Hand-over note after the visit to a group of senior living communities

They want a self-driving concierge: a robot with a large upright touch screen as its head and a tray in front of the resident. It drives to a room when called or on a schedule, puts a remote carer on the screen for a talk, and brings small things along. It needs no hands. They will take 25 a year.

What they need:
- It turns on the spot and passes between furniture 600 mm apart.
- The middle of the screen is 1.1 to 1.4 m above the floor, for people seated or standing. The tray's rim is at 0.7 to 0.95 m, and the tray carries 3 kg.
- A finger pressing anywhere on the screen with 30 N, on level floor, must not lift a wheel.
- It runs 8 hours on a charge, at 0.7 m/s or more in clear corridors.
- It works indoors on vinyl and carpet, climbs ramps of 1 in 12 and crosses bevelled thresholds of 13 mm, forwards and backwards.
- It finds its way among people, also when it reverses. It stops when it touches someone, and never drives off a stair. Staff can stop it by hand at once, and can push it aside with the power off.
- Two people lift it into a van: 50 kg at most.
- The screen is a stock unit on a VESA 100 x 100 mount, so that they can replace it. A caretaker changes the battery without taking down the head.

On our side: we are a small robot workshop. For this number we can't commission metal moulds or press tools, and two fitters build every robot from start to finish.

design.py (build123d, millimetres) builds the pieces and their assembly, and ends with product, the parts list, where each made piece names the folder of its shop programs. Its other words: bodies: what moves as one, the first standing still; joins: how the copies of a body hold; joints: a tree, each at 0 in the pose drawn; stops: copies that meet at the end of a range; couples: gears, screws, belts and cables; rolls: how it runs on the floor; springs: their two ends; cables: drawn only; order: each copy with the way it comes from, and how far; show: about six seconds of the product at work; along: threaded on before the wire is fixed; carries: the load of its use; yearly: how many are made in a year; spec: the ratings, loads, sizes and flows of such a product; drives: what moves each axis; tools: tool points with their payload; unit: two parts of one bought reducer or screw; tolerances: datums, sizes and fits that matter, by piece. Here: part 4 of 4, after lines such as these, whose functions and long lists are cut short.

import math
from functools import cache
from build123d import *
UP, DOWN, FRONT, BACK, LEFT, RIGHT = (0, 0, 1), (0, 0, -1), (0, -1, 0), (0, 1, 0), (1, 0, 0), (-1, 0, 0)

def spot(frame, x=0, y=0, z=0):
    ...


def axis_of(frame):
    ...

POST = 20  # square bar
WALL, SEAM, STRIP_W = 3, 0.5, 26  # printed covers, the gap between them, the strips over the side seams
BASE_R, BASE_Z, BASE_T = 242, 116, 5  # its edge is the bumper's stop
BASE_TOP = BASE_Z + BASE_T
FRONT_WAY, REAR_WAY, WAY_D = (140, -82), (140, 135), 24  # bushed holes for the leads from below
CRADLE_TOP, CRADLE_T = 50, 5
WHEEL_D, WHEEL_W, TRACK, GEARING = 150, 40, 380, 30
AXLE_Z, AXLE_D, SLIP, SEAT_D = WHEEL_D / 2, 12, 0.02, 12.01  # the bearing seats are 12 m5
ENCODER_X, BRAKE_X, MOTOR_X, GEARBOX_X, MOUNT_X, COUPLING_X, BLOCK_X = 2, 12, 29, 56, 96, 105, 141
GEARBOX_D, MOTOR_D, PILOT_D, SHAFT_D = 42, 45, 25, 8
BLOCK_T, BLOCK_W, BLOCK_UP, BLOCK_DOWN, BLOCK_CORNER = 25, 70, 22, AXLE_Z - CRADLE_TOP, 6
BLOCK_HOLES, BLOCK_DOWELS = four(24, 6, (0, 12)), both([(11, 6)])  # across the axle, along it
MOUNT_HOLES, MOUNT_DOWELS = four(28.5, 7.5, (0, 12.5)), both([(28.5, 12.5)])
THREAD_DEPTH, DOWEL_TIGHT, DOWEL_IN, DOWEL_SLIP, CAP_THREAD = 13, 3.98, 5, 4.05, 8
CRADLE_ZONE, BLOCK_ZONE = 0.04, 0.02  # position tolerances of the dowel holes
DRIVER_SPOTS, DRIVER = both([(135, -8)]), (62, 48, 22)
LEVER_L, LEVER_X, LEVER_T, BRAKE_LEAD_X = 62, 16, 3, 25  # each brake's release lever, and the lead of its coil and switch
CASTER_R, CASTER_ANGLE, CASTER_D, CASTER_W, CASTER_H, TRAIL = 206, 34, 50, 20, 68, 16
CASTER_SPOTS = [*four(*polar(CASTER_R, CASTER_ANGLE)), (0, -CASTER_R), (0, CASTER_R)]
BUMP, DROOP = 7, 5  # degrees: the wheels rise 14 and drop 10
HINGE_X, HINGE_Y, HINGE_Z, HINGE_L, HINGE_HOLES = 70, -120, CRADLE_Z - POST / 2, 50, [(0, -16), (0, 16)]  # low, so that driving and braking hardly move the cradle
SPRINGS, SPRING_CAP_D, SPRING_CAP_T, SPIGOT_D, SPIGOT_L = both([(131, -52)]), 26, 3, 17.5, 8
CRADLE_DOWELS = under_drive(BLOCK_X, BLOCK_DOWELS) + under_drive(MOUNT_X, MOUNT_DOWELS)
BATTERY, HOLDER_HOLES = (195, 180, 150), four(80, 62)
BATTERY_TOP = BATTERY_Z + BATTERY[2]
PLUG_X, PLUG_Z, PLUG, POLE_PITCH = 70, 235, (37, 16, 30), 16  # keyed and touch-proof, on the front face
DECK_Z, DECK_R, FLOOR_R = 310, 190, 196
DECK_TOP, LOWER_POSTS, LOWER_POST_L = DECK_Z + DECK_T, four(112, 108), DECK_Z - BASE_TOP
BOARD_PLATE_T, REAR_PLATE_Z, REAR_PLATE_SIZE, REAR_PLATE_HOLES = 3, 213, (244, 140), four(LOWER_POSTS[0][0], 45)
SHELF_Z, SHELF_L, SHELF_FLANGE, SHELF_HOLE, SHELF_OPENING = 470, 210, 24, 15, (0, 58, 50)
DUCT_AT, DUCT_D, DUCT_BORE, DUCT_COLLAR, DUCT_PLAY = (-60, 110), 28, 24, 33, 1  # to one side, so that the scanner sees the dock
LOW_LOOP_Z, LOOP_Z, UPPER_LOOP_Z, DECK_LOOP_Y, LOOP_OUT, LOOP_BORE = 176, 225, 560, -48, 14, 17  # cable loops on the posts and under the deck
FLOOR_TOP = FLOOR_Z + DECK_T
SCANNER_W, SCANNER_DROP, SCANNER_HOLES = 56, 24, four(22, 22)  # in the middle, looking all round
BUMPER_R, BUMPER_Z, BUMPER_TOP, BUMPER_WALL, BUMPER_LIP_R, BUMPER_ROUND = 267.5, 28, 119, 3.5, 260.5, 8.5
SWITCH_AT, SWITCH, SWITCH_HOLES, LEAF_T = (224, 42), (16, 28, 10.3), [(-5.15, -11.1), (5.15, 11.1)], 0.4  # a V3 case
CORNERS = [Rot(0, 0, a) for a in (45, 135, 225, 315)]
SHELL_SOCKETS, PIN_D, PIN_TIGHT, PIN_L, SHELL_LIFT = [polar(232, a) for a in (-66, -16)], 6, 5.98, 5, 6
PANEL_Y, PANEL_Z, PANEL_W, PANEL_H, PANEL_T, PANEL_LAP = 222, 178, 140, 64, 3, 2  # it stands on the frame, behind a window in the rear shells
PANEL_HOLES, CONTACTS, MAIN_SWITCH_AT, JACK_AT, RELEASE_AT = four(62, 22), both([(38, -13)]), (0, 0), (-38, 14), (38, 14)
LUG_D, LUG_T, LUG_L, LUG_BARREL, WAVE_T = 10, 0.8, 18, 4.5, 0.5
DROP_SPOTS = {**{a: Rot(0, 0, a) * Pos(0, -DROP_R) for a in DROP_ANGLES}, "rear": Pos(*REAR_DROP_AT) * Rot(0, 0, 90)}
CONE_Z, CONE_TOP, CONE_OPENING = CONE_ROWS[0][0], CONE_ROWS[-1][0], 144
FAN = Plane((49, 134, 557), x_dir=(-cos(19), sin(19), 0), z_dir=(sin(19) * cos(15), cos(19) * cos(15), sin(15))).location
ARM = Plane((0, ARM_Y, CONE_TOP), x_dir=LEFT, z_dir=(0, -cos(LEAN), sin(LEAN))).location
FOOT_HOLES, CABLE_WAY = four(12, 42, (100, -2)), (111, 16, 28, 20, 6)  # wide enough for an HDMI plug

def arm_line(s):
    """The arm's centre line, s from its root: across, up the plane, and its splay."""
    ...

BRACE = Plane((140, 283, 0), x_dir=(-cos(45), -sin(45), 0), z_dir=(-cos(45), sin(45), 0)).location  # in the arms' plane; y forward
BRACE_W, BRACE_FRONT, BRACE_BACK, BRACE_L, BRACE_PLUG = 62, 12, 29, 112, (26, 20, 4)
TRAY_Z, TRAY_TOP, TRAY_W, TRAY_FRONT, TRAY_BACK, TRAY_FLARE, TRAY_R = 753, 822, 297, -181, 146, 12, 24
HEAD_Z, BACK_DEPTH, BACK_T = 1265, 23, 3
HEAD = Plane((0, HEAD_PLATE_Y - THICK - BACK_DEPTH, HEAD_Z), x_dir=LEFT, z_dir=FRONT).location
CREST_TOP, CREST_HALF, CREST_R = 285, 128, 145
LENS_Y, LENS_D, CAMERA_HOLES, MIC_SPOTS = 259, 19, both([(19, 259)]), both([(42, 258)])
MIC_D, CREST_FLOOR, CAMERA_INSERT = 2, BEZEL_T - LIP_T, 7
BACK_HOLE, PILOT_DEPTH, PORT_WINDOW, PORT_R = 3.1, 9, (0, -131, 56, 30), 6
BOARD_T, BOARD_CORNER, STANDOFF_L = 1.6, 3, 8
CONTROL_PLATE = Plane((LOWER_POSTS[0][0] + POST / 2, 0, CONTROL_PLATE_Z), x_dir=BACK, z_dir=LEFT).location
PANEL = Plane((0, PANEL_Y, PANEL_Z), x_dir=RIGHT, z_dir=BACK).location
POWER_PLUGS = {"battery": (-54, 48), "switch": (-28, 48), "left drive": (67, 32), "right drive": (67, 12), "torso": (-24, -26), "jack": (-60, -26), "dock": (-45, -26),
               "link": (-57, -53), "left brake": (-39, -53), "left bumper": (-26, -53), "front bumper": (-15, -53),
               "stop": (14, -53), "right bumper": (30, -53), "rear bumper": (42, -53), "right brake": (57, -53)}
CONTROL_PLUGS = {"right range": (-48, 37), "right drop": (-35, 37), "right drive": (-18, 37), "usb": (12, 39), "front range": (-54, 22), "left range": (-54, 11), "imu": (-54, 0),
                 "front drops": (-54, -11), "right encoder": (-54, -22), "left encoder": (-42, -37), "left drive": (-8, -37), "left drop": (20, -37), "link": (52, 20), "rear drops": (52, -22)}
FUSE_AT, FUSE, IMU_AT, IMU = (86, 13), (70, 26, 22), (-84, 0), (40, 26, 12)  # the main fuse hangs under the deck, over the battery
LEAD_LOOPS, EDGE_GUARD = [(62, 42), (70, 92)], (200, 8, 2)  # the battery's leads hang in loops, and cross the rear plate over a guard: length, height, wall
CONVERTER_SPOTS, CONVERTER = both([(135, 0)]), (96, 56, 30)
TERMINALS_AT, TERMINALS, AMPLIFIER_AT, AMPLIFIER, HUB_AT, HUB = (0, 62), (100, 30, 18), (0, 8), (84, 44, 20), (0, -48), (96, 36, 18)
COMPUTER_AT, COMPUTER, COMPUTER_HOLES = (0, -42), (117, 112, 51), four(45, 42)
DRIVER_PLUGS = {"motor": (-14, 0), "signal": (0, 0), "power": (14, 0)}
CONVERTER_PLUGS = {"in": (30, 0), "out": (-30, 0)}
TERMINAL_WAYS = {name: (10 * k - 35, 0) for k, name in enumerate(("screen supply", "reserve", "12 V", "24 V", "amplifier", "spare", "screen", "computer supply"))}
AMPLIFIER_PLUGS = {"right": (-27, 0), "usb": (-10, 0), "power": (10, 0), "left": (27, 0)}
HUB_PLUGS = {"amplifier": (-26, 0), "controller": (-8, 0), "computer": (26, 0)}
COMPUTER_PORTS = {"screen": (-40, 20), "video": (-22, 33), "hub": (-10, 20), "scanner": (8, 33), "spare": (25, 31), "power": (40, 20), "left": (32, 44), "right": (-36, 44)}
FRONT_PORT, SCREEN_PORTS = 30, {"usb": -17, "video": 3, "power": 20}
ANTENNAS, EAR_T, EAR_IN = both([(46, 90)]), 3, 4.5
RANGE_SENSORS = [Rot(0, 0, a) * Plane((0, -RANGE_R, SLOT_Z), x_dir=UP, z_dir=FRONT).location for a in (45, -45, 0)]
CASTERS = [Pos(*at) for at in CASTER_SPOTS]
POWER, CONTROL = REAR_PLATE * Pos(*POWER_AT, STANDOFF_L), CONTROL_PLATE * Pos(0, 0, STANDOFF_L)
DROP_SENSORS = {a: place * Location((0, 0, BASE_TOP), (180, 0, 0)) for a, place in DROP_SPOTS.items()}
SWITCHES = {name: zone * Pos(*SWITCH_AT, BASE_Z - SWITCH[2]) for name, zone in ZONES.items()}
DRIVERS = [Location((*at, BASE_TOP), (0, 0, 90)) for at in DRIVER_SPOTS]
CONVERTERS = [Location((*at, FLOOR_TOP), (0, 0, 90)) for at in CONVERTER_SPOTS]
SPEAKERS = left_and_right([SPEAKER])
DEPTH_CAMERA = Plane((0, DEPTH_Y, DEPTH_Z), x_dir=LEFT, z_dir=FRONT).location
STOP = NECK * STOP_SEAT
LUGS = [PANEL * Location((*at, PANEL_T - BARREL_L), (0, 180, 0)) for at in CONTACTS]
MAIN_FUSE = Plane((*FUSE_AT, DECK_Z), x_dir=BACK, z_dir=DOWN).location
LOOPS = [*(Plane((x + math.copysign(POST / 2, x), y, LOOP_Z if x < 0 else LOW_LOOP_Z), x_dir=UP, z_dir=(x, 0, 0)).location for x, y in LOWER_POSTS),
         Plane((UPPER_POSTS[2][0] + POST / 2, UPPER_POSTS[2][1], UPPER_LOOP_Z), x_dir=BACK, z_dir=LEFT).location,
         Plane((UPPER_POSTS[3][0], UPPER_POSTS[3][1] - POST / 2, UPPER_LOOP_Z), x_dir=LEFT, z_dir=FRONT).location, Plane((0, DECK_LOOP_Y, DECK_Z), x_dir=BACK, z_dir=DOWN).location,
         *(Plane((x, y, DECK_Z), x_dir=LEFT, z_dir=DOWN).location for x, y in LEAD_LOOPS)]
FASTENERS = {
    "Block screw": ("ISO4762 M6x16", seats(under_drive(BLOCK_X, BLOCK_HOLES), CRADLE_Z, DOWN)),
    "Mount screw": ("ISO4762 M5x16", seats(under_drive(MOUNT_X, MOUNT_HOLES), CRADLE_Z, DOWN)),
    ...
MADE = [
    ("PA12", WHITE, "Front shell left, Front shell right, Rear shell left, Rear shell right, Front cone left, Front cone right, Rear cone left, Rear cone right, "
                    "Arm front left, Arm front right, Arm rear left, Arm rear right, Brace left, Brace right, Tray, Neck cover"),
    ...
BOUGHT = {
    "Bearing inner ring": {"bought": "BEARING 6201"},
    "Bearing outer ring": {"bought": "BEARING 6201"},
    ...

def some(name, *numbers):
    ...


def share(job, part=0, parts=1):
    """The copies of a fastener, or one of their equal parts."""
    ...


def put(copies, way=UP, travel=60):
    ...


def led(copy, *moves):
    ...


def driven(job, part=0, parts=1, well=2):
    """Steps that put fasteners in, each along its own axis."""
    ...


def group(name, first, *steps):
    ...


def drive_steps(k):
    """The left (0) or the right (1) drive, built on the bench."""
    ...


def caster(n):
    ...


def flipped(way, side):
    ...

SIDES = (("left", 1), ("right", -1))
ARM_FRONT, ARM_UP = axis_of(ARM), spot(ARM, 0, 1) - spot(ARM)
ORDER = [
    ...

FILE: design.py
    group("bumper", "@bumper half 1", put("@bumper half 3", spot(CORNERS[2], 0, 1), 30), *driven("Lap screw")),
    put("@bumper", DOWN, 60), *driven("Bumper screw"),
    put(some("Spring cap", 3, 4), DOWN, 90), *driven("Spring screw", 1, 2), put(some("Spring", 1, 2), DOWN, 90),
    # Hinge blocks and hangers line up on the pins, in their wide holes, before their screws are tightened
    group("cradle", "Cradle-1", *drive_steps(0), *drive_steps(1), *driven("Hinge screw"), put(some("Coupling guard", 1, 2), UP, 55), *driven("Guard screw"),
          put(some("Spring cap", 1, 2), UP, 15), *driven("Spring screw", 0, 2), put(some("Guide pin", 1, 2), UP, 20), *driven("Guide screw"), put(some("Stop ring", 1, 2), UP, 60)),
    put("@cradle", DOWN, 155), *driven("Hanger screw"), put(some("Stop ring", 3, 4), UP, 10), put(some("End washer", 3, 4), UP, 10), *driven("Stop screw"),
    *(step for n in range(1, len(CASTERS) + 1) for step in (group(f"caster {n}", f"Caster riser-{n}", put(caster(n), DOWN, 20)), put(f"@caster {n}", DOWN, 120))), *driven("Caster screw"),
    put(some("Motor driver", 1, 2), UP, 30), *driven("Driver screw"), put(some("Drop sensor", *range(1, 9)), UP, 20), *driven("Drop sensor screw"),
    put("Battery holder-1", UP, 200), *driven("Holder screw"), put("Battery mat-1", UP, 30), put(some("Panel bracket", 1, 2), UP, 20), *driven("Panel bracket screw"),
    group("power", "Rear plate-1", put(share("Power standoff"), FRONT, 12), put("Power board-1", BACK, 10), *driven("Power board screw"), put("Edge guard-1", UP, 10)),
    put("@power", BACK, 50), *driven("Plate screw", 1, 2),
    group("controller", "Control plate-1", put(share("Control standoff"), RIGHT, 12), put("Control board-1", LEFT, 10), *driven("Control board screw"), put("Gyro-1", LEFT, 10), *driven("Gyro screw")),
    put("@controller", LEFT, 60), *driven("Plate screw", 0, 2),
    # The panel is wired while the base is open on all sides
    group("panel", "Service panel-1", put([*some("Dock contact", 1, 2), "Main switch-1", "Brake release-1", "Charging socket-1"], BACK, 30),
          put("Main switch nut-1", FRONT, 30), put(share("Jack nut") + share("Release nut") + share("Contact nut"), FRONT, 25),
          put(some("Contact lug", 1, 2), FRONT, 20), put(some("Contact washer", 1, 2), FRONT, 20), *driven("Contact screw")),
    put("@panel", BACK, 60), *driven("Panel screw"),
    group("scanner", "Scanner bracket-1", put("Laser scanner-1", UP, 40), *driven("Scanner screw")),
    group("deck", "Scanner deck-1", put(some("Seam clip", 1, 2), DOWN, 20), *driven("Clip screw", 0, 3), *driven("Clip screw", 1, 3), put("@scanner", DOWN, 35), *driven("Bracket screw"),
          put("Main fuse-1", DOWN, 10), *driven("Fuse screw"), put(some("Cable loop", 7, 8, 9), DOWN, 10)),
    put("@deck", UP, 50), put("Slot dish-1", UP, 45), put([*some("Slot post", 1, 2, 3, 4), "Cable duct-1"], UP, 15), put("Slot dish-2", UP, 20),
    group("torso", "Torso floor-1", put(share("Floor stud"), DOWN, 15),
          put(["Computer supply-1", "Screen supply-1", "Terminal block-1", "Amplifier-1", "USB hub-1"], UP, 30), *driven("Unit screw"),
          put(some("Upper post", 1, 2, 3, 4), UP, 30), *driven("Floor screw")),
    put("@torso", UP, 30), *driven("Slot screw"),
    group("shelf", "Shelf-1", put("Shelf cable bush-1", UP, 10), put("Computer-1", UP, 20), *driven("Computer screw"), put(some("Antenna", 1, 2), UP, 15), *driven("Antenna nut")),
    put("@shelf", UP, 290), *driven("Shelf screw"), *driven("Shelf nut"),
    group("depth camera", "Camera bracket-1", put("Depth camera-1", FRONT, 20), *driven("Depth camera screw")),
    group("top", "Top plate-1", put(share("Top stud"), DOWN, 15), put("Seam clip-3", DOWN, 20), *driven("Clip screw", 2, 3), put("@depth camera", DOWN, 30), *driven("Tongue screw")),
    put("@top", UP, 30), *driven("Top screw"),
    # TIG welded in a jig; the dressed beads are not drawn
    group("arms", "Crossbar-1", put("Head plate-1", FRONT, 20), put("Knuckle-1", LEFT, 20), put("Knuckle-2", RIGHT, 20),
          put(["Arm core left-1", "Arm core right-1"], DOWN, 20), put(some("Arm foot", 1, 2), DOWN, 50)),
    put("@arms", UP, 50), *driven("Foot screw"), *driven("Foot nut"), put(some("Arm cable bush", 1, 2), UP, 8),
    *(put(f"Cable loop-{k + 1}", axis_of(place), 10) for k, place in enumerate(LOOPS[:6])),
    *(step for k, (side, s) in enumerate(SIDES) for step in (
        group(f"arm rear {side}", f"Arm rear {side}-1", *driven("Arm insert", k, 2)),
        led(f"@arm rear {side}", ARM_FRONT * -2, (0, 50, 0)),
        group(f"arm front {side}", f"Arm front {side}-1", put(f"Arm strip {side}-1", -ARM_FRONT, 30)), put(f"@arm front {side}", ARM_FRONT, 50), *driven("Arm screw", k, 2))),
    led("Tray-1", ARM_UP * 260, (0, -420, 0)), *driven("Tray screw"),
    *(led(f"Brace {side}-1", flipped(tuple(axis_of(ARM * BRACE)), s) * 23, (0, 80, 0)) for side, s in SIDES), *driven("Brace screw"),
    group("head", "Bezel-1", *driven("Camera insert"), put(["Head camera-1", *some("Microphone", 1, 2)], BACK, 55), *driven("Camera screw"), put("Screen gasket-1", BACK, 35),
          put(["Screen-1", "Screen glass-1"], BACK, 35), put("Head back-1", BACK, 30), *driven("Back screw")),
    put("@head", FRONT, 80), *driven("Screen screw"),
    group("neck", "Neck cover-1", put(["Stop button-1", "Stop mushroom-1"], axis_of(STOP), 50), put("Stop button nut-1", -axis_of(STOP), 45)),
    put("@neck", BACK, 80), *driven("Neck screw"),
    # Cone, battery and shells go in last, and so come out with the rest in place
    *(group(f"front cone {side}", f"Front cone {side}-1", *driven("Cone insert", k, 2), put(f"Cone strip {side}-1", (s, 0, 0), 20),
            put(f"Speaker-{k + 1}", -axis_of(SPEAKERS[k]), 20), *driven("Speaker screw", k, 2)) for k, (side, s) in enumerate(SIDES)),
    put("@front cone right", FRONT, 260), group("masked cone", "@front cone left", put("Camera mask-1", FRONT, 15)), put("@masked cone", FRONT, 260),
    group("rear cone", "Rear cone left-1", put("Fan-1", -axis_of(FAN), 20), *driven("Fan screw")),
    put("@rear cone", BACK, 260), put("Rear cone right-1", BACK, 260), *driven("Cone screw", well=80), *driven("Seam screw", 2, 3, well=10),
    led("Battery-1", (0, -140, 0), (0, 0, 5), (0, -220, 0)), {"put": ["Battery strap-1"], "in_place": "threaded"}, put("Battery plug-1", UP, 20),
    group("front shell left", "Front shell left-1", put("Shell strip-1", LEFT, 20),
          *(step for k in (0, 2) for step in (put(f"Range sensor-{k + 1}", -axis_of(RANGE_SENSORS[k]), 20), *driven("Range sensor screw", k, 3)))),
    group("front shell right", "Front shell right-1", put("Shell strip-2", RIGHT, 20), put("Range sensor-2", -axis_of(RANGE_SENSORS[1]), 20), *driven("Range sensor screw", 1, 3)),
    *(led(shell, (0, 0, SHELL_LIFT), (0, way * 280, 0)) for shells, way in ((("@front shell left", "@front shell right"), -1), (("Rear shell left-1", "Rear shell right-1"), 1)) for shell in shells),
    *driven("Seam screw", 0, 3, well=14), *driven("Seam screw", 1, 3, well=14),
]


def cable(d, colour, *corners, sprung=0, bend=4):
    """A cable through corners, each rounded to three diameters or more; the first sprung points ride on the cradle."""
    points = [Vector(c) for c in corners]
    legs = [b - a for a, b in zip(points, points[1:])]
    ways = [leg.normalized() for leg in legs]
    turns = [0, *(math.tan(math.radians(a.get_angle(b) / 2)) for a, b in zip(ways, ways[1:])), 0]
    room = [0.96 * leg.length / max(a + b, 1e-6) for leg, a, b in zip(legs, turns, turns[1:])]
    through = [(points[0], ways[0])]
    for k in range(1, len(points) - 1):
        back = max(min(bend * d, room[k - 1], room[k]) * turns[k], 0.3)
        through += [(points[k] - ways[k - 1] * back, ways[k - 1]), (points[k] + ways[k] * back, ways[k])]
    through.append((points[-1], ways[-1]))
    return {"d": d, "finish": f"{colour} rubber",
            "through": [["cradle" if k < sprung else "frame", [round(v, 2) for v in p], [round(v, 3) for v in w]] for k, (p, w) in enumerate(through)]}


def plug(board, name, out, aside=0):
    """From a board's socket straight outward."""
    x, y = (POWER_PLUGS if board is POWER else CONTROL_PLUGS)[name]
    return [spot(board, x + aside, y, BOARD_T + 2), spot(board, x + aside, y, BOARD_T + out)]


def into(*args):
    return plug(*args)[::-1]


def socket(unit, name, high):
    """From a socket on a unit's top straight up to the height high."""
    place, size, plugs = UNITS[unit]
    mouth = spot(place, *plugs[name], size[2])
    return [mouth, Vector(mouth.X, mouth.Y, high)]


def down_to(*args):
    return socket(*args)[::-1]

def beside(points, x):
    return [Vector(p) + (x, 0, 0) for p in points]


def up_through(way, side, lane, low, high):
    """Through a bush in the base plate."""
    across, along = {"motor": (1, 5.5), "left encoder": (5.5, -1), "right encoder": (1, -6), "bumper": (-6, 1), "brake": (0, -6), "release": (5, 2)}[lane]
    return [(side * (way[0] + across), way[1] + along, z) for z in (low, high)]


def from_switch(name):
    """From a bumper switch's tags, along the plate's underside."""
    return [spot(SWITCHES[name], -1, SWITCH[1] / 2 + y, SWITCH[2] / 2) for y in (7, 20)]


def along_side(side, lane, *ys):
    """Through the loops on the lower posts, above the wheel."""
    out, up = {"drive": (3.5, -1), "range": (3, 4), "bumper": (-4.5, 2)}[lane]
    return [(side * (LOWER_POSTS[0][0] + POST / 2 + LOOP_OUT + out), y, (LOW_LOOP_Z if side > 0 else LOOP_Z) + up) for y in ys]


def across_deck(lane, out):
    """From the right side through the loop under the deck, and down into the control board."""
    along, up = {"range": (-5, -1), "drop": (0, -2), "drive": (4, 3)}[lane]
    last = into(CONTROL, f"right {lane}", out)
    z = DECK_Z - LOOP_OUT + up
    return [*((x, DECK_LOOP_Y + along, z) for x in (-140, 40)), (last[0].X, last[0].Y, z), *last]


def upper_loop(k, aside):
    """Up through the loop on a rear upper post."""
    return [spot(LOOPS[4 + k], 0, y, LOOP_OUT) + (aside, 0, 0) for y in (-24, 20)]


def from_drop(a, high, aside=0):
    mouth = spot(DROP_SENSORS[a], aside, z=-6)
    return [mouth, (mouth.X, mouth.Y, high)]


def drop_link(a, b, *between):
    """The harness from one drop sensor to the next, along the base plate and inside the casters' screws."""
    z = BASE_TOP + 4
    inward = lambda k, aside: [spot(DROP_SPOTS[k], aside, y, z) for y in (2.5, 13)]
    return cable(3, "yellow", *inward(a, 2), *((x, y, z) for x, y in between), *inward(b, -2)[::-1])


def duct(dx, dy, low, high):
    return [(DUCT_AT[0] + dx, DUCT_AT[1] + dy, z) for z in (low, high)]


def port(name, out):
    """From a socket on the computer's back straight outward."""
    x, z = COMPUTER_PORTS[name]
    return [(COMPUTER_AT[0] + x, COMPUTER_AT[1] + COMPUTER[1] / 2 + y, SHELF_Z + z) for y in (0, out)]


def to_computer(x, y, low, name):
    """Up through the shelf, and into a socket."""
    return [(x, y, low), (x, y, SHELF_Z + COMPUTER_PORTS[name][1]), *port(name, 16)[::-1]]


def up_arm(side, lane):
    """Through the foot, behind the core, past the screw's boss and through the brace."""
    behind = lambda s, across, depth: spot(ARM, arm_line(s)[0] + across * lane, arm_line(s)[1], -depth)
    in_brace = lambda t, depth: spot(ARM * BRACE, -3.2 * lane, -depth, t)
    x, y = CABLE_WAY[0] + 4 * lane, CABLE_WAY[1]
    way = [(x, y, 660), (x, y, CONE_TOP - 8), behind(60, 5, 22), behind(130, 7, 19), behind(200, 8.4, 17), behind(224, 8.4, 17), in_brace(-21 - 3 * lane, 17.5), in_brace(20, 17), in_brace(BRACE_L + 6, 17)]
    return [flipped(tuple(p), side) for p in way]


def to_screen(name):
    x, z = SCREEN_PORTS[name], HEAD_Z + PORT_WINDOW[1]
    return [(x, 88, z), (x, spot(HEAD, 0, 0, BACK_T - BACK_DEPTH).Y, z)]


def from_fuse(end, out):
    """From the main fuse's front (-1) or rear (1) terminal straight outward."""
    return [spot(MAIN_FUSE, end * (FUSE[0] / 2 - 2 * EAR_IN + x), 0, DECK_Z - LOOPED_Z) for x in (0, out)]


def lead_loop(k, aside):
    """Rearward through a loop under the deck."""
    return [(LEAD_LOOPS[k][0] + aside, LEAD_LOOPS[k][1] + y, LOOPED_Z) for y in (-12, 12)]


def from_lug(k):
    """From a dock contact's lug down, then forward."""
    return [spot(LUGS[k], 0, -LUG_L - y, LUG_BARREL / 2) for y in (0, 13)] + [spot(LUGS[k], 0, -LUG_L - 13, 30)]


LEAD_Z, LOOPED_Z = BATTERY_TOP + 10, DECK_Z - LOOP_OUT - 3
POLES = [(PLUG_X + s * POLE_PITCH / 2, -(BATTERY[1] + PLUG[1]) / 2, z) for s in (1, -1) for z in (PLUG_Z + PLUG[2], LEAD_Z)]
UNITS = {"left driver": (DRIVERS[0], DRIVER, DRIVER_PLUGS), "right driver": (DRIVERS[1], DRIVER, DRIVER_PLUGS),
         "computer supply": (CONVERTERS[0], CONVERTER, CONVERTER_PLUGS), "screen supply": (CONVERTERS[1], CONVERTER, CONVERTER_PLUGS),
         "terminals": (Pos(*TERMINALS_AT, FLOOR_TOP), TERMINALS, TERMINAL_WAYS), "amplifier": (Pos(*AMPLIFIER_AT, FLOOR_TOP), AMPLIFIER, AMPLIFIER_PLUGS),
         "hub": (Pos(*HUB_AT, FLOOR_TOP), HUB, HUB_PLUGS)}
LEADS = (("red", 1.5), ("black", -1.5))
# Rails
#   25.6 V battery, 30 Ah -> keyed plug -> 100 of lead, clear of all metal -> main fuse 30 A -> power board J1 -> main switch 20 A on J2. Dock and socket charge it at 4 A, each through its own diode, and F3, 5 A.
#   24 V drives: F1 15 A -> relays K1 and K2 in series -> two motor drivers, 3.2 A rated and 6 A peak each; they are precharged through 47 ohms before the relays close.
#   24 V logic: F2 10 A -> terminal block -> converters; F4 2 A -> stop loop and control board (its own 5 V, 0.5 A).
#   24 V brakes, 0.17 A each: from the stop loop through F5, 1 A, on an output of their own.
#   19 V 5 A: computer, 35 W, which feeds the hub, the scanner and the depth camera. 12 V 8 A, by the terminal block: screen 22 W, amplifier 10 W, fan 1.5 W.
# Each motor goes to its own driver, which the control board commands. Encoders (A and B, on logic power), range and drop sensors and the gyro go to the control board.
# The scanner looks all round, and finds the dock by its marker. Full speed is allowed only on mapped floor that scanner and depth camera see clear;
# near anything, near a stair and in reverse the robot creeps at 0.1 m/s, from which bumper and drop sensors stop it.
# The stop loop runs through the switches of both brake levers and the four bumper switches, then to each relay through its own contact of the stop button.
# Each relay has a latch of its own, which lives on its coil's supply, so that no welded contact can keep it set; either latch also drops the brakes.
# Once dropped, the relays stay out until the controller gives a start pulse; the board shorts that pulse while the point between them is live, as after a welded contact.
# Each bumper zone is reported. To get clear, the controller bridges all zones but the one that it moves toward; it cannot bridge both ends.
# The release knob draws the brakes' levers together by a Bowden cable, without power, for pushing by hand.
CABLES = [
    cable(5, "red", *POLES[:2], (FUSE_AT[0], -42, LEAD_Z), *from_fuse(-1, 14)[::-1]),
    cable(5, "red", *from_fuse(1, 12), *lead_loop(1, 4), (74, 172, LOOPED_Z), *into(POWER, "battery", 42, -3.6)),
    cable(5, "black", *POLES[2:], (LEAD_LOOPS[0][0], -20, LEAD_Z), *lead_loop(0, 0), *lead_loop(1, -4), (64, 162, LOOPED_Z), *into(POWER, "battery", 32, 3.6)),
    cable(6, "red", spot(PANEL, 0, 0, -23), spot(PANEL, 0, 0, -44), (-14, 178, 225), *into(POWER, "switch", 48)),
    cable(4, "black", spot(PANEL, *JACK_AT, -10), spot(PANEL, *JACK_AT, -27), (58, 178, 180), *into(POWER, "jack", 26)),
    cable(3, "black", *from_lug(0), (14, 180, 146), *into(POWER, "dock", 32, 2)),
    cable(3, "red", *from_lug(1), (40, 176, 168), *into(POWER, "dock", 28, -2)),
    cable(6, "red", *plug(POWER, "left drive", 62), (112, 188, 245), *along_side(1, "drive", 150), *down_to("left driver", "power", LOW_LOOP_Z - 1)),
    cable(6, "red", *plug(POWER, "right drive", 38), *along_side(-1, "drive", 150), *down_to("right driver", "power", LOOP_Z - 1)),
    cable(4, "blue", *plug(POWER, "link", 19), (110, 147, 160), (110, 147, 255), (156, 125, 255), *into(CONTROL, "link", 24)),
    # From the cradle
    *(way for k, (side, s) in enumerate(SIDES) for way in (
        cable(5, "black", (s * 42, -MOTOR_D / 2, AXLE_Z), (s * 42, -77, AXLE_Z), *up_through(FRONT_WAY, s, "motor", AXLE_Z, 167), *down_to(f"{side} driver", "motor", 167), sprung=2),  # phases and Hall sensors
        cable(3.5, "grey", (s * 7, -19, AXLE_Z), (s * 7, -42, AXLE_Z), (s * 7, -91 + 3 * s, 90 - 4 * s), *up_through(FRONT_WAY, 1, f"{side} encoder", 90 - 4 * s, 150),
              (153, -88, spot(CONTROL, *CONTROL_PLUGS[f"{side} encoder"]).Z), *into(CONTROL, f"{side} encoder", 21), sprung=2),
        cable(4, "blue", (s * BRAKE_LEAD_X, 30, AXLE_Z), (s * BRAKE_LEAD_X, 44, AXLE_Z), (s * 70, 80, 94), *up_through(REAR_WAY, s, "brake", 94, 148),
              (s * 105, 154, 150), *into(POWER, f"{side} brake", 26), sprung=2))),  # coil and lever switch
    cable(4, "black", (-LEVER_X - LEVER_T, LEVER_L, AXLE_Z), (-95, LEVER_L, AXLE_Z), *up_through(REAR_WAY, -1, "release", AXLE_Z, PANEL_Z + RELEASE_AT[1]),
          spot(PANEL, *RELEASE_AT, -52), spot(PANEL, *RELEASE_AT, -19), sprung=2, bend=8),  # the Bowden cable's sheath ends on one lever, its wire on the other
    cable(1.5, "grey", (-LEVER_X, LEVER_L, AXLE_Z), (LEVER_X, LEVER_L, AXLE_Z), sprung=2),
    cable(4, "grey", *socket("left driver", "signal", 160), (164, -8, 170), *into(CONTROL, "left drive", 32)),
    cable(4, "grey", *socket("right driver", "signal", 250), *across_deck("drive", 26)),
    # Sensors and bumper switches
    cable(3, "yellow", spot(RANGE_SENSORS[0], z=-6), spot(RANGE_SENSORS[0], z=-22), (162, -115, 246), *into(CONTROL, "left range", 32)),
    cable(3, "yellow", spot(RANGE_SENSORS[1], z=-6), spot(RANGE_SENSORS[1], z=-22), *along_side(-1, "range", -135, -85), *across_deck("range", 20)),
    cable(3, "yellow", spot(RANGE_SENSORS[2], z=-6), spot(RANGE_SENSORS[2], z=-30), (150, -130, 257), *into(CONTROL, "front range", 22)),
    drop_link(-33, -15, (-104, -164), (-51, -182)), drop_link(-15, 33, (-46, -184), (103, -162)),
    cable(3, "yellow", *from_drop(33, 150), (150, -112, 172), (172, -95, 224), *into(CONTROL, "front drops", 38)),
    drop_link(147, -147, (106, 168), (-106, 168)), cable(3, "yellow", *from_drop("rear", 145), *from_drop(147, 145, 2)[::-1]),
    cable(3, "yellow", *from_drop(147, 155, -2), (166, 150, 175), (168, 95, 213), *into(CONTROL, "rear drops", 26)),
    cable(3, "yellow", *from_drop(90, 198), *into(CONTROL, "left drop", 30)),
    cable(3, "yellow", *from_drop(-90, 195), *across_deck("drop", 23)),
    cable(3, "grey", spot(CONTROL_PLATE, *IMU_AT, BOARD_PLATE_T + IMU[2]), spot(CONTROL_PLATE, *IMU_AT, 28), *into(CONTROL, "imu", 18)),
    cable(3, "orange", *from_switch("left"), (212, 92, 107), (134, 96, 104), *up_through(REAR_WAY, 1, "bumper", 104, 142), (112, 162, 146), *into(POWER, "left bumper", 33)),
    cable(3, "orange", *from_switch("rear"), (-96, 216, 108), (-99, 178, 104), *up_through(REAR_WAY, -1, "bumper", 104, 142), (-112, 162, 146), *into(POWER, "rear bumper", 33)),
    cable(3, "orange", *from_switch("right"), (-195, -93, 104), *up_through(FRONT_WAY, -1, "bumper", 104, 170), *along_side(-1, "bumper", -55, 135), (-110, 172, 172), *into(POWER, "right bumper", 41)),
    cable(3, "orange", *from_switch("front"), (96, -216, 108), (99, -178, 104), (134, -112, 104), *up_through(FRONT_WAY, 1, "bumper", 104, LOW_LOOP_Z + 2), *along_side(1, "bumper", -50, 135), (112, 170, 164),
          *into(POWER, "front bumper", 41)),
    # Across the slot
    cable(6, "red", *plug(POWER, "torso", 36), (-52, 165, 292), *duct(5, 5, 292, 392), *down_to("terminals", "24 V", 392)),
    cable(4, "grey", *plug(CONTROL, "usb", 26), (157, 35, 299), *duct(3, -7, 299, 412), *down_to("hub", "controller", 412)),
    cable(4, "blue", (-10, SCANNER_W / 2, 297), (-10, 48, 297), *duct(-6, -5, 297, 432), *to_computer(8, 68, 432, "scanner")),
    cable(4.5, "orange", *plug(POWER, "stop", 25), (-70, 152, 293), *duct(-5, 5, 293, 436), (100, 108, 440), *upper_loop(0, 3.5), *up_arm(1, 1), (22, 104, 1150), (0, 108, 1200),
          spot(STOP, 0, -28, -30), spot(STOP, 0, -10.2, -30)),
    # Torso and head
    *(cable(4.5, "red", *socket("terminals", unit, 396), *down_to(unit, "in", 396)) for unit in ("computer supply", "screen supply")),
    cable(4, "black", *socket("computer supply", "out", 418), *to_computer(16, 56, 418, "power")),
    cable(4.5, "yellow", *socket("screen supply", "out", 404), *down_to("terminals", "12 V", 404)),
    cable(3, "yellow", *socket("terminals", "amplifier", 382), *down_to("amplifier", "power", 382)),
    # The fan's leads share the 12 V converter's double way
    *(cable(1.5, colour, *beside([*(p + (0, 2.7, 0) for p in socket("terminals", "12 V", 372)), (52, 142, 412)], x), spot(FAN, -x, -58, -8), spot(FAN, -x, -29.5, -8)) for colour, x in LEADS),
    cable(4.5, "yellow", *socket("terminals", "screen", 410), (95, 45, 445), *upper_loop(0, -3.5), *up_arm(1, -1), *to_screen("power")),
    cable(5, "black", *port("video", 34), spot(LOOPS[5], 3.5, -57, LOOP_OUT), upper_loop(1, 3.5)[1], *up_arm(-1, -1), *to_screen("video")),
    cable(4, "grey", *port("screen", 22), spot(LOOPS[5], -3.5, -70, LOOP_OUT), upper_loop(1, -3.5)[1], *up_arm(-1, 1), *to_screen("usb")),  # touch, camera and sound
    cable(3.5, "grey", spot(DEPTH_CAMERA, 27, -8), (27, -119, 718), (4, -88, 700), (0, -125, 560), *((0, COMPUTER_AT[1] - COMPUTER[1] / 2 - y, SHELF_Z + FRONT_PORT) for y in (27, 0))),
    cable(4, "grey", *socket("hub", "computer", 426), *to_computer(-10, 52, 426, "hub")),
    cable(3.5, "grey", *socket("hub", "amplifier", 386), *down_to("amplifier", "usb", 386)),
    *(way for k, (side, s) in enumerate(SIDES) for way in (
        *(cable(1.5, colour, *beside([*socket("amplifier", side, 392), (s * 42, -125, 430)], x), spot(SPEAKERS[k], x, -60, -19), spot(SPEAKERS[k], x, -18, -19)) for colour, x in LEADS),
        cable(2, "black", (*ANTENNAS[k], SHELF_Z - 9), (*ANTENNAS[k], 445), *to_computer(s * 12, 74, 445, side)))),
    cable(3, "grey", *(spot(HEAD, 0, y, z) for y, z in ((LENS_Y, CREST_FLOOR - 7), (LENS_Y, 6), (190, 5), (150, 0)))),
    *(cable(1.5, "white", *(spot(HEAD, s * x, 256, z) for x, z in ((42, CREST_FLOOR - 5), (42, 13), (6, 13), (6, CREST_FLOOR - 7)))) for _, s in SIDES),
]


def wheel_body(n):
    return [f"{name}-{n}" for name in ("Axle", "Inner spacer", "Axle clip", "Coupling key", "Wheel key", "Wheel", "Tyre", "End washer", "Wheel screw", "Motor hub", "Spider", "Axle hub", "Gearbox shaft")] + \
        some("Bearing inner ring", 2 * n - 1, 2 * n) + share("Set screw", n - 1, 2)


def hinge(name, on, at, axis):
    return {"name": name, "type": "hinge", "on": on, "moves": name, "at": list(at), "axis": list(axis)}


def dowelled(points, zone):
    return {"features": [{"at": list(at), "size": "H7", "position": zone} for at in points]}


def pairs(copies, hosts, join):
    """Joins the copies, in equal parts, to their hosts."""
    return [[copy, hosts[k * len(hosts) // len(copies)], join] for k, copy in enumerate(copies)]


CASTER_NAMES = [f"{end} {side}" for end in ("front", "rear") for side, _ in SIDES] + ["front", "rear"]
CRADLE = ["Cradle-1", *some("Bearing outer ring", 1, 2, 3, 4), *some("Stop ring", 1, 2, 3, 4), *some("End washer", 3, 4), *share("Spring screw", 0, 2),
          *(copy for name in ("Bearing block", "Motor mount", "Bearing cap", "Outer spacer", "Gearbox", "Motor stator", "Brake", "Encoder", "Coupling guard",
                              "Hinge block", "Hinge pin", "Guide pin", "Spring cap") for copy in some(name, 1, 2)),
          *(copy for job in ("Block screw", "Mount screw", "Block dowel", "Mount dowel", "Cap screw", "Gearbox screw", "Guard screw", "Hinge screw", "Guide screw", "Stop screw") for copy in share(job))]
swivels = lambda angle: {f"{corner} swivel": angle for corner in CASTER_NAMES}
product = {
    "name": "Robotic concierge",
    "yearly": 25,
    "pieces": {**{name: {"folder": name.lower().replace(" ", "_"), "material": material, "finish": finish} for material, finish, names in MADE for name in names.split(", ")},
               **BOUGHT, **{job: {"bought": name} for job, (name, _) in FASTENERS.items()}},
    "bodies": {
        "frame": ["Base plate-1"], "cradle": CRADLE,
        "left wheel": wheel_body(1), "right wheel": wheel_body(2), "left rotor": ["Motor rotor-1"], "right rotor": ["Motor rotor-2"],
        **{f"{corner} swivel": [f"Caster fork-{k + 1}"] for k, corner in enumerate(CASTER_NAMES)},
        **{f"{corner} caster wheel": [f"Caster wheel-{k + 1}"] for k, corner in enumerate(CASTER_NAMES)},
    },
    "joins": [
        *pairs(some("Bearing inner ring", 1, 2, 3, 4), some("Axle", 1, 2), "press"),
        *pairs(share("Block dowel"), some("Bearing block", 1, 2), "press"), *pairs(share("Mount dowel"), some("Motor mount", 1, 2), "press"),
        *pairs(some("Hinge bush", 1, 2), some("Hanger", 1, 2), "press"), *pairs(share("Shell pin"), ["Base plate-1"], "press"),
        # Standoffs and studs clinch into their plates
        *pairs(share("Control standoff"), ["Control plate-1"], "press"), *pairs(share("Power standoff"), ["Rear plate-1"], "press"),
        *pairs(share("Floor stud"), ["Torso floor-1"], "press"), *pairs(share("Top stud"), ["Top plate-1"], "press"),
        # The inserts are knurled and melted in
        *pairs(share("Cone insert"), ["Front cone left-1", "Front cone right-1"], "press"),
        *pairs(share("Lap insert"), some("Bumper segment", 1, 2, 3, 4), "press"),
        *pairs(share("Arm insert"), ["Arm rear left-1", "Arm rear right-1"], "press"), *pairs(share("Camera insert"), ["Bezel-1"], "press"),
        *pairs(some("Stop ring", 1, 2, 3, 4), some("Guide pin", 1, 2) + some("End washer", 3, 4), "glue"), *pairs(some("Shell strip", 1, 2), ["Front shell left-1", "Front shell right-1"], "glue"),
        *pairs([*some("Microphone", 1, 2), "Screen gasket-1"], ["Bezel-1"], "glue"),
        *pairs(some("Cable loop", *range(1, 7)), [*some("Lower post", 1, 2, 3, 4), *some("Upper post", 3, 4)], "glue"), *pairs(some("Cable loop", 7, 8, 9), ["Scanner deck-1"], "glue"),
        ["Edge guard-1", "Rear plate-1", "clamp"],
        ["Battery mat-1", "Battery holder-1", "glue"], ["Camera mask-1", "Front cone left-1", "glue"],
        ["Battery strap-1", "Battery-1", "tie"], ["Battery strap-1", "Base plate-1", "tie"],  # its lapped ends hold by hook and loop
        ["Battery plug-1", "Battery-1", "press"],  # held by its sprung contacts
        # The bushes snap in on barbs that are not drawn
        *pairs(some("Arm cable bush", 1, 2), some("Arm foot", 1, 2), "press"), ["Shelf cable bush-1", "Shelf-1", "press"], *pairs(some("Base cable bush", 1, 2, 3, 4), ["Base plate-1"], "press"),
        ["Head plate-1", "Crossbar-1", "weld"],
        *(join for k, (side, _) in enumerate(SIDES) for join in (
            [f"Cone strip {side}-1", f"Front cone {side}-1", "glue"], [f"Arm strip {side}-1", f"Arm front {side}-1", "glue"],
            [f"Knuckle-{k + 1}", "Crossbar-1", "weld"], [f"Arm core {side}-1", f"Knuckle-{k + 1}", "weld"], [f"Arm foot-{k + 1}", f"Arm core {side}-1", "weld"])),
    ],
    "joints": [
        {**hinge("cradle", "frame", (0, HINGE_Y, HINGE_Z), LEFT), "range": [-DROOP, BUMP]},
        *(hinge(f"{side} wheel", "cradle", (s * TRACK / 2, 0, AXLE_Z), LEFT) for side, s in SIDES),
        *(hinge(f"{side} rotor", "cradle", (s * MOTOR_X, 0, AXLE_Z), LEFT) for side, s in SIDES),
        *(joint for corner, (x, y) in zip(CASTER_NAMES, CASTER_SPOTS) for joint in (
            hinge(f"{corner} swivel", "frame", (x, y, CASTER_H), UP), hinge(f"{corner} caster wheel", f"{corner} swivel", (x, y + TRAIL, CASTER_D / 2), LEFT))),
    ],
    "stops": [{"joint": "cradle", "at": BUMP, "between": ["Stop ring-1", "Base plate-1"]}, {"joint": "cradle", "at": -DROOP, "between": ["Stop ring-3", "Base plate-1"]}],
    "couples": [{"follows": f"{side} rotor", "drive": f"{side} wheel", "ratio": GEARING, "between": [f"Motor rotor-{k + 1}", f"Gearbox shaft-{k + 1}"], "unit": True} for k, (side, _) in enumerate(SIDES)],
    # 0.19 N m x 30 x 0.75 at each wheel; 3000 rpm gives 100 rpm and 0.79 m/s
    "drives": [{"joint": f"{side} wheel", "by": [f"Motor stator-{k + 1}", f"Motor rotor-{k + 1}"], "rated": 4.3, "peak": 8, "speed": 600, "brake": True} for k, (side, _) in enumerate(SIDES)],
    "springs": [{"copy": f"Spring-{k + 1}", "from": ["cradle", [x, y, CRADLE_TOP + SPRING_CAP_T]], "to": ["frame", [x, y, BASE_Z - SPRING_CAP_T]]} for k, (x, y) in enumerate(SPRINGS)],
    "rolls": {"along": list(FRONT), "wheels": [["left wheel", "Tyre-1"], ["right wheel", "Tyre-2"], *([f"{corner} caster wheel", f"Caster wheel-{k + 1}"] for k, corner in enumerate(CASTER_NAMES))]},
    "tools": [{"on": "Tray-1", "at": [0, -80, TRAY_Z + WALL], "payload_kg": 3}],
    "carries": [{"on": ["Tray-1"], "newtons": 30}],
    "tolerances": {"Cradle": dowelled([(x, y, CRADLE_T / 2) for x, y in CRADLE_DOWELS], CRADLE_ZONE),
                   **{name: dowelled([(across, DOWEL_IN / 2 - BLOCK_DOWN, along) for across, along in dowels], BLOCK_ZONE)
                      for name, dowels in (("Bearing block", BLOCK_DOWELS), ("Motor mount", MOUNT_DOWELS))}},
    "cables": CABLES,
    "order": ORDER,
    "show": [{"move": {"roll": 800}, "seconds": 2}, {"light": True, "seconds": 1},
             {"move": {**swivels(180), "cradle": 4}, "seconds": 0.6}, {"move": {"cradle": 0}, "seconds": 0.3}, {"move": {"roll": 600}, "seconds": 2}, {"move": swivels(0), "seconds": 0.5}],
    "spec": {"size": [2 * BUMPER_R, 2 * BUMPER_R, HEAD_Z + CREST_TOP], "grams": 40000, "volts": 25.6, "watts": 85, "run_hours": 8, "mates": [["Head plate-1", "VESA 100"]]},
}
